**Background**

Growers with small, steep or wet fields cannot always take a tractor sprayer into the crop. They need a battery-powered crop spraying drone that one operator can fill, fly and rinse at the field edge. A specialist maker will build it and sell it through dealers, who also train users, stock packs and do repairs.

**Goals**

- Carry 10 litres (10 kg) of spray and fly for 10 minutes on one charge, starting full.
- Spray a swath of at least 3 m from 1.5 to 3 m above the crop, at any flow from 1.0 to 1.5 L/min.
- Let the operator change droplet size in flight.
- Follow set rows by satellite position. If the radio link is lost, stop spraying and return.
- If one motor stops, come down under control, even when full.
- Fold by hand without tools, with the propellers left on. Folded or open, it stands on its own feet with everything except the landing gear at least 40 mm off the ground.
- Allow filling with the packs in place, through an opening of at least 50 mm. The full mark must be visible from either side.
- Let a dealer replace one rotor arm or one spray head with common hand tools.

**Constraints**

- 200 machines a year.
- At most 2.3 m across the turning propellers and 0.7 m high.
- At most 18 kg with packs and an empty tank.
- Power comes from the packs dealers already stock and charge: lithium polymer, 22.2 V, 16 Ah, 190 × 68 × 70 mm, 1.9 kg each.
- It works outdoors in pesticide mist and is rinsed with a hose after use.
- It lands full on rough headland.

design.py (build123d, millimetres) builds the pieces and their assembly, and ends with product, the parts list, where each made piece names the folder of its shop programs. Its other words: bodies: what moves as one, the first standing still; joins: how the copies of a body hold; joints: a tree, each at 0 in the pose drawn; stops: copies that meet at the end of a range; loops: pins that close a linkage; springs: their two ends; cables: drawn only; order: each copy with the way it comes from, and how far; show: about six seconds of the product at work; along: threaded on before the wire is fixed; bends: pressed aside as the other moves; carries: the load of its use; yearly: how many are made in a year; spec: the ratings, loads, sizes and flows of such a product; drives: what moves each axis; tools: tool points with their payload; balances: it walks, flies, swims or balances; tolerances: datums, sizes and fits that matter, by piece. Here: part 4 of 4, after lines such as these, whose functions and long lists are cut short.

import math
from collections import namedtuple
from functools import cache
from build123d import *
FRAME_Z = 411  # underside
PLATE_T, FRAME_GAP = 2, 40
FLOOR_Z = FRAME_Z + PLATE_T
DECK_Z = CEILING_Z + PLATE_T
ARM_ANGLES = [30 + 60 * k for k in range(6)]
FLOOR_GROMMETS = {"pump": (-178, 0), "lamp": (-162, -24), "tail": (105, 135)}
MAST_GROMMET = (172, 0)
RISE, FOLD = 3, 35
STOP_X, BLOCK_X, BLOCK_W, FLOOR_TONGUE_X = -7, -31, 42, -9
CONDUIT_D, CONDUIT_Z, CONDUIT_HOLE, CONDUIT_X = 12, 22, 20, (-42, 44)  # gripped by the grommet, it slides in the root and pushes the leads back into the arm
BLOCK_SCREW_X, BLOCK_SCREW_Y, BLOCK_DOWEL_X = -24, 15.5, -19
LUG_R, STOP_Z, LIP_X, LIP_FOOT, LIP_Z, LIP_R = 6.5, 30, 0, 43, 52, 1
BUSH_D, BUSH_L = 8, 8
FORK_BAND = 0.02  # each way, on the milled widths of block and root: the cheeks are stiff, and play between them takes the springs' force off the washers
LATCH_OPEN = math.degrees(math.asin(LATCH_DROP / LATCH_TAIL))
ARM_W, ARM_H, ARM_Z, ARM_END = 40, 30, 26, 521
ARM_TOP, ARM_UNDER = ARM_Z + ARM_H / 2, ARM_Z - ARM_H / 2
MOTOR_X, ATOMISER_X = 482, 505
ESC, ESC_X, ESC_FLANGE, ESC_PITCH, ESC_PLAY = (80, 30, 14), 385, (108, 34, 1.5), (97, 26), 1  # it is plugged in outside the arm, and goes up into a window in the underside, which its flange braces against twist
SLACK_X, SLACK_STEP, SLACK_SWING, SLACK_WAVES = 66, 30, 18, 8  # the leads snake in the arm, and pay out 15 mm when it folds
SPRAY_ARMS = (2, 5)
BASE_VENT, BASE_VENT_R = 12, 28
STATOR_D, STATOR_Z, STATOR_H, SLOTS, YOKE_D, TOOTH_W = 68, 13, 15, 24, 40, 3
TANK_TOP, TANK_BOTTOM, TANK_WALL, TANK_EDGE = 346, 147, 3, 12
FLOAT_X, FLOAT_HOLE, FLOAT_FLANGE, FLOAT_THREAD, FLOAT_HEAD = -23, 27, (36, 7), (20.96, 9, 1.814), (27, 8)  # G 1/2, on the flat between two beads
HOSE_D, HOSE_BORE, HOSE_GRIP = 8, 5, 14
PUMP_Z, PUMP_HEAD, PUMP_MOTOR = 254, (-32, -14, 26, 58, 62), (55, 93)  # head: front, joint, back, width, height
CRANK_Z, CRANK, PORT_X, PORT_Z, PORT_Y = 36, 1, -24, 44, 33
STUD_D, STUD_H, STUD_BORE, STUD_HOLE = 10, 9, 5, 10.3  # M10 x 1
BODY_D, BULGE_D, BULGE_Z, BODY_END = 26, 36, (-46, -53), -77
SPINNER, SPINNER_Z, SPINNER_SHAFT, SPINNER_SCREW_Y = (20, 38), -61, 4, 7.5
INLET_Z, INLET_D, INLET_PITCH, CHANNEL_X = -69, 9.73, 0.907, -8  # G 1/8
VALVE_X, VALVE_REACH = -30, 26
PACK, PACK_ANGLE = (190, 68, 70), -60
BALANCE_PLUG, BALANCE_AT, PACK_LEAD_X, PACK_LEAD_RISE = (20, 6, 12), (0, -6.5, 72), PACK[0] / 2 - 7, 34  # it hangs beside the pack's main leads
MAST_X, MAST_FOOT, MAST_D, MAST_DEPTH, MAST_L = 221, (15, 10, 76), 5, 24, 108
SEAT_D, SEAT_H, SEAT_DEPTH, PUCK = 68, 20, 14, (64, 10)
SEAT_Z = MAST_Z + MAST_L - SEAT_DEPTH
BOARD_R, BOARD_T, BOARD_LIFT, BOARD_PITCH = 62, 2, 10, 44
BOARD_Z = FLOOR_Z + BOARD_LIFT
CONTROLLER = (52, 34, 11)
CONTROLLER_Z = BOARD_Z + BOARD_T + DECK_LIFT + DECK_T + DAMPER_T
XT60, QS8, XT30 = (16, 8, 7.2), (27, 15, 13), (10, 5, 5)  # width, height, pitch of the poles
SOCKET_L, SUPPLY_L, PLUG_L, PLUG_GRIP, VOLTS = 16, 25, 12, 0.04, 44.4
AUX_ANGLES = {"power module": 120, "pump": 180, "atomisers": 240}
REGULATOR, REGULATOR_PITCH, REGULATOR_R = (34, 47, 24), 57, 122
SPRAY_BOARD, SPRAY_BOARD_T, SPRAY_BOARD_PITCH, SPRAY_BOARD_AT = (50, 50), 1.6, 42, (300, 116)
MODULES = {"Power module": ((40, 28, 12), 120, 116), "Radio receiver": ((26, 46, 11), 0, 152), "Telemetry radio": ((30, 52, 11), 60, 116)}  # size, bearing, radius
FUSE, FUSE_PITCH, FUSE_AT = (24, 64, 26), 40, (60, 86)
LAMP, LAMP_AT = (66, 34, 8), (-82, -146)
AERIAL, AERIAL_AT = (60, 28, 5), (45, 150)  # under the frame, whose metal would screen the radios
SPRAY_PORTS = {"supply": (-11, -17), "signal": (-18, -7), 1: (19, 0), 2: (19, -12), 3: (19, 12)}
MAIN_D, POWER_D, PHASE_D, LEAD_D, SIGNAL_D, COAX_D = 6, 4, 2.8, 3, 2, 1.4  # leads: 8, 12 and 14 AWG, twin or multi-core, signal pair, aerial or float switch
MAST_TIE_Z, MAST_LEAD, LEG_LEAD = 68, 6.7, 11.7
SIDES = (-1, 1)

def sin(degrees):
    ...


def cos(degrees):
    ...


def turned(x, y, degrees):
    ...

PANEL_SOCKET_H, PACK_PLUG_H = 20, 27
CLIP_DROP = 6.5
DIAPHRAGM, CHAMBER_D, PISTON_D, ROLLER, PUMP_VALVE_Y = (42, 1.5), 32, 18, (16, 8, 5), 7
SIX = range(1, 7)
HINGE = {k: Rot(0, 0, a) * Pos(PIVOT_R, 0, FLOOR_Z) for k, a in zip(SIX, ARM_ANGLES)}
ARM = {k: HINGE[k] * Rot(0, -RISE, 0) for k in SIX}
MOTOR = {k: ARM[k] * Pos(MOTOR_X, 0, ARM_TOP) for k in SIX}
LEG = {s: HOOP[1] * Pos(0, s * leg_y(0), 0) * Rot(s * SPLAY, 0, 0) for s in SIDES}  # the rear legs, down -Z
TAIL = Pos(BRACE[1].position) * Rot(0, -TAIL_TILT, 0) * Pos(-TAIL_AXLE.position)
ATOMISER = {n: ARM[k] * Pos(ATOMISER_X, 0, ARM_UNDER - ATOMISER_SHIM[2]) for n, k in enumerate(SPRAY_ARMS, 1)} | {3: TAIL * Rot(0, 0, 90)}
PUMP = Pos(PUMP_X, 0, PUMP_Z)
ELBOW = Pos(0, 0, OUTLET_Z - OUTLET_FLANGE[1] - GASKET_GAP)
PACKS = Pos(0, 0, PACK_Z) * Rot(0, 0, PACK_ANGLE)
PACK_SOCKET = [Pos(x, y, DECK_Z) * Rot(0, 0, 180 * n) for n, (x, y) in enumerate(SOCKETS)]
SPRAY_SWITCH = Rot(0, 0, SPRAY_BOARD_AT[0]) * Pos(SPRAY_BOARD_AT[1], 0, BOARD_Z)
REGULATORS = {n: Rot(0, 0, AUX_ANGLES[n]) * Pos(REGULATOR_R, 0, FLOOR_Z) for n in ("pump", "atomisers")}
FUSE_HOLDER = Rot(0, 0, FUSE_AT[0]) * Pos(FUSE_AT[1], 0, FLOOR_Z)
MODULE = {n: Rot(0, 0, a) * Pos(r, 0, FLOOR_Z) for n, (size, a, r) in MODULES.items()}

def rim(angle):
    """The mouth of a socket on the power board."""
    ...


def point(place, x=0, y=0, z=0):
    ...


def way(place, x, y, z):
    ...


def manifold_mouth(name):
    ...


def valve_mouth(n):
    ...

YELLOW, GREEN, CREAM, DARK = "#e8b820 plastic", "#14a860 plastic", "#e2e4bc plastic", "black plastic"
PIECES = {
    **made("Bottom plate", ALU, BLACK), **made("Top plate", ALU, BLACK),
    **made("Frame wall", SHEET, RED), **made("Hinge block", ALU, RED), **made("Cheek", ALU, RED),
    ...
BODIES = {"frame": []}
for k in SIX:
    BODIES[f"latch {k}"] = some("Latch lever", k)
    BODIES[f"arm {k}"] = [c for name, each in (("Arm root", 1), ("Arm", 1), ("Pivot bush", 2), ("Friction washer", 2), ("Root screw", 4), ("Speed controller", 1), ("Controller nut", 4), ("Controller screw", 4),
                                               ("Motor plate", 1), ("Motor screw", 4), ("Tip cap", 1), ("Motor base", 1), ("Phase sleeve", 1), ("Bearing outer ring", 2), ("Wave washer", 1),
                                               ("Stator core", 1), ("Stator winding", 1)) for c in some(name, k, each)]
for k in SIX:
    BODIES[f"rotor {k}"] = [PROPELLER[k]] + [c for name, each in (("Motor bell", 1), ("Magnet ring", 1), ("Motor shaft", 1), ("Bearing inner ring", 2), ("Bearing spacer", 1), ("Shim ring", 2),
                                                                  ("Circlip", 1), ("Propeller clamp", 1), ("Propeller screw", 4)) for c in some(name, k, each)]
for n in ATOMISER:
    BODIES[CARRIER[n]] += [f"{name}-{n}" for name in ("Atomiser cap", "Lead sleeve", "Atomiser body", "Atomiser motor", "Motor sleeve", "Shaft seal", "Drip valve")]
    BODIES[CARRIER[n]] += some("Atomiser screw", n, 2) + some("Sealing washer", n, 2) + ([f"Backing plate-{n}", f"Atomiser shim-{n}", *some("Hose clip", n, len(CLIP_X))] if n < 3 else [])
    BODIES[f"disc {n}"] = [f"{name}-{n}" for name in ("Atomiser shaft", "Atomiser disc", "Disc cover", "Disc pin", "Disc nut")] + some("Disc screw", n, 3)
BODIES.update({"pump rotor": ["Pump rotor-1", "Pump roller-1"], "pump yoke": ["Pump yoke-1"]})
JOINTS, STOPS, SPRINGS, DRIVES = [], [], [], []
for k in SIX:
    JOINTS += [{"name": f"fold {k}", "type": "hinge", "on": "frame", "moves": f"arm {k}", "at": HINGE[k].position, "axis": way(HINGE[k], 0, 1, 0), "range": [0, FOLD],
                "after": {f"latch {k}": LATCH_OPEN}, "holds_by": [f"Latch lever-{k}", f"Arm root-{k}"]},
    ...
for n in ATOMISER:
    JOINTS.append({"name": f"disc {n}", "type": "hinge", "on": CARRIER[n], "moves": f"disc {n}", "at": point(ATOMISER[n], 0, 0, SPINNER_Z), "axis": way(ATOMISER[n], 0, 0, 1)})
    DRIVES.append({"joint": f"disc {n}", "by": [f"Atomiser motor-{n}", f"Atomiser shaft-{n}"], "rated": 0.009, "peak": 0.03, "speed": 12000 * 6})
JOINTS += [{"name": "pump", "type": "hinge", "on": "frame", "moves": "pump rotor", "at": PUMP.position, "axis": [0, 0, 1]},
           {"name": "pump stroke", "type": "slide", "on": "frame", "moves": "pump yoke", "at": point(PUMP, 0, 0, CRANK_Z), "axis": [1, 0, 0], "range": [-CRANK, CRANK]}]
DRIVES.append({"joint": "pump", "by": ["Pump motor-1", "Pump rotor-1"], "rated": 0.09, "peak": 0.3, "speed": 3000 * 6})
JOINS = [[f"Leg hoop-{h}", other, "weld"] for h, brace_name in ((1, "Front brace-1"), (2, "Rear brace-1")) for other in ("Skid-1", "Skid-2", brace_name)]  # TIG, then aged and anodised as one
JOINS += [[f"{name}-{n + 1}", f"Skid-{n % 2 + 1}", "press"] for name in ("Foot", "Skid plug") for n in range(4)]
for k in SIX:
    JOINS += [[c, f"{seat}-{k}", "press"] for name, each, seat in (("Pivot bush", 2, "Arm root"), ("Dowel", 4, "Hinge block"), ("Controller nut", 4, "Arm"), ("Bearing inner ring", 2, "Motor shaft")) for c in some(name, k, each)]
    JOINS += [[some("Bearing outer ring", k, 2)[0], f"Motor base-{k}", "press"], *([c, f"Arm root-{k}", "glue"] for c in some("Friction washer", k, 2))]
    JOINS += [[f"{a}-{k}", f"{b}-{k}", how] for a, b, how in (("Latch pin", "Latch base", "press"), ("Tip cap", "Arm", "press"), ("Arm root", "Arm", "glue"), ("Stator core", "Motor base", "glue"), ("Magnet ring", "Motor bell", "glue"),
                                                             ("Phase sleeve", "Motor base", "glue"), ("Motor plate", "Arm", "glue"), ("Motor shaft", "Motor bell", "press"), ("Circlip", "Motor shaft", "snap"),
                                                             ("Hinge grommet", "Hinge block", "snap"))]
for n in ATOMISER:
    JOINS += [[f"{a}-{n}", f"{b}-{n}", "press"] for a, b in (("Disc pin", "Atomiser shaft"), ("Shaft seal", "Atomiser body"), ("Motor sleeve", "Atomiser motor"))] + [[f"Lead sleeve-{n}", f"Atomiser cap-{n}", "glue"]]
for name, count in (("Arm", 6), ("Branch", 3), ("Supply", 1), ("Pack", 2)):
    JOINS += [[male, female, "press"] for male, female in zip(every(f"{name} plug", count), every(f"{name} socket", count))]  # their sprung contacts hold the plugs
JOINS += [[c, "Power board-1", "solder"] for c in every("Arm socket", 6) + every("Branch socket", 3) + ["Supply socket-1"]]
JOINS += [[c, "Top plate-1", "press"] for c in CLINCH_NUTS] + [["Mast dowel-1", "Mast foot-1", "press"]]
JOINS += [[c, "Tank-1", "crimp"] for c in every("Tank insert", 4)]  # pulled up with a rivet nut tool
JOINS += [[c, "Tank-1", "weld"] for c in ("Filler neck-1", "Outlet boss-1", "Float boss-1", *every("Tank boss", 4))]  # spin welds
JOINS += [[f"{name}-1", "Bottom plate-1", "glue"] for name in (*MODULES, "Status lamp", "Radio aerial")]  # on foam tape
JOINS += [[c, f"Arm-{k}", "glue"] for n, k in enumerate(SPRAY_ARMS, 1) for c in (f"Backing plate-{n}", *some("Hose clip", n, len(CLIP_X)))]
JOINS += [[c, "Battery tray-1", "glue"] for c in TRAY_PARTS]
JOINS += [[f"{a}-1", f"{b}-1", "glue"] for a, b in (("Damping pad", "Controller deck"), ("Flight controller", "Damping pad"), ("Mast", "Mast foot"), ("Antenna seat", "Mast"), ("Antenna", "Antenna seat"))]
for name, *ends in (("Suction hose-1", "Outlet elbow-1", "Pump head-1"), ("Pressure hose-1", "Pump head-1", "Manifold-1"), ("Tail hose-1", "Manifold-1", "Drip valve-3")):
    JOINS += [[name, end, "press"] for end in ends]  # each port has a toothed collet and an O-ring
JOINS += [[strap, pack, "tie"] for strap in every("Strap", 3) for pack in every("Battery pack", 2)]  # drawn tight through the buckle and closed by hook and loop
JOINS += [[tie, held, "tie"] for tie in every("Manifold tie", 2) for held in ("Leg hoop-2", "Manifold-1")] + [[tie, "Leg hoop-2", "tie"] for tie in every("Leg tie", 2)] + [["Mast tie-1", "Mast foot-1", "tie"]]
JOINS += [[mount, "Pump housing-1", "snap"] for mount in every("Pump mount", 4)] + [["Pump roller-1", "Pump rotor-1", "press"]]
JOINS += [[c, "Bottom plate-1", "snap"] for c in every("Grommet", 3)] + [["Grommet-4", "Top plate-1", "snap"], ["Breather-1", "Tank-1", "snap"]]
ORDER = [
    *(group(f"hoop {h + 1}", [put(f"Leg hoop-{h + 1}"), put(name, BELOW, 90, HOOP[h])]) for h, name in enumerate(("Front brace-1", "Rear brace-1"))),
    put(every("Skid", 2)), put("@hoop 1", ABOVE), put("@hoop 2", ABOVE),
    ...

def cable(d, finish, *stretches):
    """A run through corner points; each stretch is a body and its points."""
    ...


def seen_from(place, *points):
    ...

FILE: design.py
def slack(y, z):
    """The waves of a lead inside an arm."""
    return [(SLACK_X + n * SLACK_STEP, y + SLACK_SWING * (-1) ** n * (0 < n <= SLACK_WAVES), z) for n in range(SLACK_WAVES + 2)]

def in_conduit(k, y, z):
    """A line that crosses a hinge beside the conduit's axis: its points in the frame, and those in the arm."""
    return (seen_from(HINGE[k], *[(x, y, CONDUIT_Z + z) for x in (CONDUIT_X[0] - 8 * bool(y or z), -14)]),
            seen_from(ARM[k], *[(x, y, ARM_Z - 2 + z) for x in (16, CONDUIT_X[1] + 6 * bool(y or z))]))


def controller_port(angle, along=0):
    """Where a lead leaves the flight controller's case, and a point ahead of it."""
    end = abs(cos(angle)) * CONTROLLER[1] > abs(sin(angle)) * CONTROLLER[0]
    x, y = (math.copysign(1, cos(angle)), 0) if end else (0, math.copysign(1, sin(angle)))
    port = Vector(x * CONTROLLER[0] / 2 + along * abs(y), y * CONTROLLER[1] / 2 + along * abs(x), CONTROLLER_Z + CONTROLLER[2] / 2)
    return port, port + Vector(x, y, 0) * 14


PLUS, MINUS, SIGNAL = "red rubber", "black rubber", "dark grey rubber"
ESC_Z, PHASE_X, PHASE_Z = ARM_UNDER + ESC[2] / 2 + 1, ESC_X - ESC[0] / 2 + 10, ARM_TOP - 7
CABLES = []
for k, angle in zip(SIX, ARM_ANGLES):
    inboard, outboard = in_conduit(k, 0, 0)
    CABLES.append(cable(CONDUIT_D, MINUS, ("frame", *inboard), (f"arm {k}", *outboard)))  # corrugated nylon conduit, drawn as a cable
    for side, finish in zip(SIDES, (MINUS, PLUS)):
        y, (inboard, outboard) = side * XT60[2] / 2, in_conduit(k, side * 2.1, -0.8)
        CABLES.append(cable(POWER_D, finish, ("frame", *seen_from(rim(angle), (PLUG_L, y, XT60[1] / 2), (PLUG_L + 22, y, XT60[1] / 2)), point(HINGE[k], -90, y + side * 12, 14), *inboard),
                            (f"arm {k}", *outboard, *seen_from(ARM[k], *slack(y, ESC_Z), (ESC_X - ESC[0] / 2, y, ESC_Z)))))
    inboard, outboard = in_conduit(k, -1.8, 2.4)
    CABLES.append(cable(SIGNAL_D, SIGNAL, ("frame", *controller_port(angle, 10 * sin(angle) * (angle % 180 != 90) * 2), *seen_from(HINGE[k], (-130, 0, 33), (-90, -14, 31)), *inboard),
                        (f"arm {k}", *outboard, *seen_from(ARM[k], *slack(0, ESC_Z + 4), (ESC_X - ESC[0] / 2, 0, ESC_Z + 4)))))
    for y, finish in ((-3, PLUS), (0, "yellow rubber"), (3, MINUS)):  # they run the controller's length, and reach 70 mm out of the window
        CABLES.append(cable(PHASE_D, finish, (f"arm {k}", *seen_from(ARM[k], (PHASE_X, y, ARM_UNDER + ESC[2]), (PHASE_X, y, PHASE_Z + 0.5), (MOTOR_X - BASE_VENT_R, y, PHASE_Z - 3), (MOTOR_X - BASE_VENT_R, y, ARM_TOP + STATOR_Z - 4)))))
POLES_X = {PLUS: -QS8[2] / 2, MINUS: QS8[2] / 2}
for place, side in zip(PACK_SOCKET, (1, -1)):
    leads = [(MAIN_D, finish, x, (x, 0, PANEL_SOCKET_H + PACK_PLUG_H)) for finish, x in POLES_X.items()] + [(LEAD_D, SIGNAL, 0, Vector(BALANCE_AT) + (0, 0, BALANCE_PLUG[2]))]
    for d, finish, y, terminal in leads:
        start, end = point(PACKS, side * PACK_LEAD_X, side * (PACK[1] / 2 + y), PACK[2]), point(place, *terminal)
        CABLES.append(cable(d, finish, ("frame", start, (start.X, start.Y, start.Z + PACK_LEAD_RISE), (end.X, end.Y, start.Z + PACK_LEAD_RISE), end)))
MAIN_Z = BOARD_Z + BOARD_T + QS8[1] / 2
CUPS = {(n, pole): seen_from(place, (x, 0, -5), (x, 0, FLOOR_Z + 8 - DECK_Z)) for n, place in enumerate(PACK_SOCKET, 1) for pole, x in POLES_X.items()}  # each solder cup, and a point below it
CABLES += [cable(MAIN_D, PLUS, ("frame", *CUPS[1, PLUS], (126, -52, FLOOR_Z + 8), (122, POLES_X[PLUS], MAIN_Z), (BOARD_R + PLUG_L, POLES_X[PLUS], MAIN_Z))),
           cable(MAIN_D, MINUS, ("frame", *CUPS[2, MINUS], (-62, 146, FLOOR_Z + 8), (30, 150, FLOOR_Z + 26), (116, 84, FLOOR_Z + 26), (126, POLES_X[MINUS], MAIN_Z), (BOARD_R + PLUG_L, POLES_X[MINUS], MAIN_Z))),
           cable(MAIN_D, PLUS, ("frame", *CUPS[1, MINUS], (152, -44, FLOOR_Z + 20), (134, 22, FLOOR_Z + 26), point(FUSE_HOLDER, 0, -FUSE[1] / 2, 21))),
           cable(MAIN_D, PLUS, ("frame", point(FUSE_HOLDER, 0, FUSE[1] / 2, 21), point(FUSE_HOLDER, 0, FUSE[1], 25), (-62, 124, FLOOR_Z + 24), *CUPS[2, PLUS][::-1]))]
BRANCH_ENDS = {"power module": (MODULES["Power module"][2] - MODULES["Power module"][0][0] / 2, 6), **{n: (REGULATOR_R - REGULATOR[0] / 2, 14) for n in REGULATORS}}
for name, angle in AUX_ANGLES.items():
    for side, finish in zip(SIDES, (PLUS, MINUS)):
        (r, z), y, start = BRANCH_ENDS[name], side * XT30[2] / 2, BOARD_Z + BOARD_T + XT30[1] / 2
        CABLES.append(cable(SIGNAL_D, finish, ("frame", *seen_from(Rot(0, 0, angle), (BOARD_R + PLUG_L, y, start), (BOARD_R + PLUG_L + 5, y, start), (r - 5, y, FLOOR_Z + z), (r, y, FLOOR_Z + z)))))
for name, along in (("Power module", -14), ("Radio receiver", 0), ("Telemetry radio", 14)):
    size, angle, r = MODULES[name]
    for side in SIDES:  # a 5 V pair and a signal pair
        end = turned(r, side * SIGNAL_D, angle)
        CABLES.append(cable(SIGNAL_D, SIGNAL, ("frame", *controller_port(angle, along + side * SIGNAL_D * (-1 if angle else 1)), (*end, CONTROLLER_Z + CONTROLLER[2] / 2), (*end, FLOOR_Z + size[2]))))
for name, side in (("Radio receiver", -1), ("Telemetry radio", 1)):
    (x, y), top = FLOOR_GROMMETS["tail"], MODULES[name][0][2]
    CABLES.append(cable(COAX_D, SIGNAL, ("frame", *seen_from(MODULE[name], (8, -12 * side, top), (8, -12 * side, 18)), (x - 1.5, y + side * 1.6, FLOOR_Z + 18), (x - 1.5, y + side * 1.6, FRAME_Z - 14),
                                         (AERIAL_AT[0] + 22, AERIAL_AT[1] + side * 6, FRAME_Z - 14), (AERIAL_AT[0] + 22, AERIAL_AT[1] + side * 6, FRAME_Z - AERIAL[2]))))
CABLES += [
    *(cable(SIGNAL_D, SIGNAL, ("frame", *controller_port(AUX_ANGLES[name], along), *seen_from(REGULATORS[name], (0, 0, 33), (0, 0, REGULATOR[2])))) for name, along in (("pump", 0), ("atomisers", -14))),
    cable(SIGNAL_D, SIGNAL, ("frame", *controller_port(300, 14), *seen_from(SPRAY_SWITCH, (*SPRAY_PORTS["signal"], 23), (*SPRAY_PORTS["signal"], SPRAY_BOARD_T)))),
    cable(LEAD_D + 1, MINUS, ("frame", *seen_from(REGULATORS["atomisers"], (0, REGULATOR[1] / 2, 20), (0, REGULATOR[1] / 2 + 20, 20)), *seen_from(SPRAY_SWITCH, (*SPRAY_PORTS["supply"], 22), (*SPRAY_PORTS["supply"], SPRAY_BOARD_T)))),
    cable(LEAD_D + 1, MINUS, ("frame", point(REGULATORS["pump"], REGULATOR[0] / 2, 0, 18), (*FLOOR_GROMMETS["pump"], FLOOR_Z + 18), (*FLOOR_GROMMETS["pump"], FRAME_Z - 16), (-218, 0, 384), *seen_from(PUMP, (9, 0, 90), (9, 0, PUMP_HEAD[4] + 4)))),
    cable(LEAD_D, MINUS, ("frame", (LAMP_AT[0] - 20, LAMP_AT[1], FRAME_Z - LAMP[2]), (LAMP_AT[0] - 20, LAMP_AT[1], 386), (-126, -98, 364), (-122, -44, 372), (*FLOOR_GROMMETS["lamp"], 384), (*FLOOR_GROMMETS["lamp"], 446), (-70, -6, 446), controller_port(180, -6)[0])),
    cable(COAX_D, SIGNAL, ("frame", (FLOAT_X, 0, TANK_TOP + FLOAT_FLANGE[1] + FLOAT_HEAD[1]), (FLOAT_X, 0, 386), *[Vector(*FLOOR_GROMMETS["lamp"], z) + (0, 2.5, 0) for z in (384, 446)], (-70, -2.8, 446), controller_port(180, -2.8)[0])),
    cable(SIGNAL_D + 1, MINUS, ("frame", (MAST_X - PUCK[0] / 2, 0, SEAT_Z + SEAT_H + 2), (MAST_X - 56, 0, SEAT_Z + SEAT_H + 2), (MAST_X - 52, 0, 585), (MAST_X - MAST_LEAD, 0, 558), (MAST_X - MAST_LEAD, 0, 484), (MAST_X - 24, 0, 472),
                                (*MAST_GROMMET, 472), (*MAST_GROMMET, 440), (120, -6, 440), (70, -6, 446), controller_port(0, -6)[0])),
    cable(LEAD_D, MINUS, ("frame", *seen_from(SPRAY_SWITCH, (*SPRAY_PORTS[3], SPRAY_BOARD_T), (*SPRAY_PORTS[3], 20)), (134, -40, 444), (134, 60, 440), (*FLOOR_GROMMETS["tail"], 436), (*FLOOR_GROMMETS["tail"], 388), (176, 158, 384),
                          *seen_from(LEG[1], (LEG_LEAD, 0, -44), (LEG_LEAD, 0, -190)), *seen_from(TAIL, (0, 60, 19), (0, 0, 19), (0, 0, STUD_H - 0.5), (0, 0, SPINNER_Z + SPINNER[1])))),
]
for n, k in enumerate(SPRAY_ARMS, 1):
    inside = [(134, -46, 440), (140, 44, 445), (40, 96, 445)] if n == 1 else []
    inboard, outboard = in_conduit(k, 1, 2.6)
    CABLES.append(cable(LEAD_D, MINUS, ("frame", *seen_from(SPRAY_SWITCH, (*SPRAY_PORTS[n], SPRAY_BOARD_T), (*SPRAY_PORTS[n], 20)), *inside, point(HINGE[k], -74, 3, 29), *inboard),
                        (f"arm {k}", *outboard, *seen_from(ARM[k], *slack(0, ARM_Z + 5), (PHASE_X, 9, ARM_Z + 5), (MOTOR_X - BASE_VENT_R, 9, ARM_Z + 5), (MOTOR_X, 0, ARM_Z + 6), (ATOMISER_X, 0, ARM_Z + 6)),
                         *seen_from(ATOMISER[n], (0, 0, STUD_H + 1), (0, 0, SPINNER_Z + SPINNER[1])))))
for n, k, port, run in ((1, SPRAY_ARMS[0], "far", [(92, 150, 132), (76, 216, 250), (52, 204, 356)]), (2, SPRAY_ARMS[1], "near", [(104, -204, 272), (74, -206, 356)])):  # the hoses to the arm atomisers bend at the folds, and are drawn as cables
    (start, out), (end, up) = manifold_mouth(port), valve_mouth(n)
    CABLES.append(cable(HOSE_D, YELLOW, ("frame", start, start + out * 30, *run, point(HINGE[k], 0, math.copysign(36, n - 1.5), -26)),
                        (f"arm {k}", *seen_from(ARM[k], (64, 0, ARM_UNDER - CLIP_DROP), (ATOMISER_X + VALVE_X, 0, ARM_UNDER - CLIP_DROP)), end)))

LATCHES, FOLDS = [f"latch {k}" for k in SIX], [f"fold {k}" for k in SIX]
ROTORS, SPRAYERS = [f"rotor {k}" for k in SIX], [f"disc {n}" for n in ATOMISER]

product = {
    "name": "Six-rotor crop sprayer, 10 L",
    "yearly": 200,
    "pieces": PIECES,
    "bodies": BODIES,
    "joins": JOINS,
    "joints": JOINTS,
    "stops": STOPS,
    "springs": SPRINGS,
    "loops": [{"between": ["pump yoke", "pump rotor"], "type": "slot", "at": point(PUMP, 0, CRANK, CRANK_Z), "axis": [0, 0, 1], "along": [0, 1, 0]}],
    "bends": [["Pump diaphragm-1", "Pump yoke-1"]],
    "drives": DRIVES,
    "cables": CABLES,
    "order": ORDER,
    "tolerances": {"Hinge block": {"datums": [[BLOCK_SCREW_X, -BLOCK_W / 2, FRAME_GAP / 2], [BLOCK_SCREW_X, 0, FRAME_GAP], [STOP_X, BLOCK_SCREW_Y, STOP_Z]],  # side, top, stop face
                                   "features": [{"at": [BLOCK_SCREW_X, BLOCK_W / 2, FRAME_GAP / 2], "place": FORK_BAND}]},
                   "Arm root": {"datums": [[LUG_R / 2, -ARM_W / 2, ARM_Z], [BUSH_D / 2, 0, 0], [LUG_R, 0, ARM_UNDER]],  # side, bore for the bushes, the arm's shoulder
                                "features": [{"at": [LUG_R / 2, ARM_W / 2, ARM_Z], "place": FORK_BAND}]}},
    "balances": True,
    "tools": [{"on": "Tank-1", "at": [0, 0, 240], "payload_kg": 10}],
    "carries": [{"on": ["Tank-1"], "newtons": 100}],
    "show": [{"move": dict.fromkeys(LATCHES, LATCH_OPEN), "seconds": 0.3}, {"move": dict.fromkeys(FOLDS, FOLD), "seconds": 0.9}, {"move": dict.fromkeys(FOLDS, 0), "seconds": 0.9}, {"move": dict.fromkeys(LATCHES, 0), "seconds": 0.3},
             {"move": dict.fromkeys(ROTORS, 360) | dict.fromkeys(SPRAYERS, 360), "seconds": 1},
             {"move": dict.fromkeys(ROTORS, 2880) | dict.fromkeys(SPRAYERS, 3600) | {"pump": 2160}, "seconds": 3, "steady": True}],
    "spec": {"grams": 15700,
             "volts": VOLTS, "watts": 3200, "run_hours": 0.17,
             "loads": [{"on": f"Motor base-{k}", "newtons": 85, "way": way(MOTOR[k], 0, 0, 1), "at": point(MOTOR[k], 0, 0, 20)} for k in (1, 2)]
             + [{"in": "Tank-1", "bar": 0.03}],  # the tank is vented, and bears only the head of its liquid
             "flows": [{"of": "water", "bar": 0.03, "in": point(ELBOW, 0, 0, 5), "out": point(PUMP, PORT_X, -PUMP_VALVE_Y - 4, PORT_Z), "bore": 4},
                       {"of": "water", "bar": 3, "in": point(PUMP, PORT_X, PUMP_VALVE_Y + 4, PORT_Z), "out": point(ATOMISER[3], CHANNEL_X, 0, BODY_END + 2), "bore": 2.5}]},
}
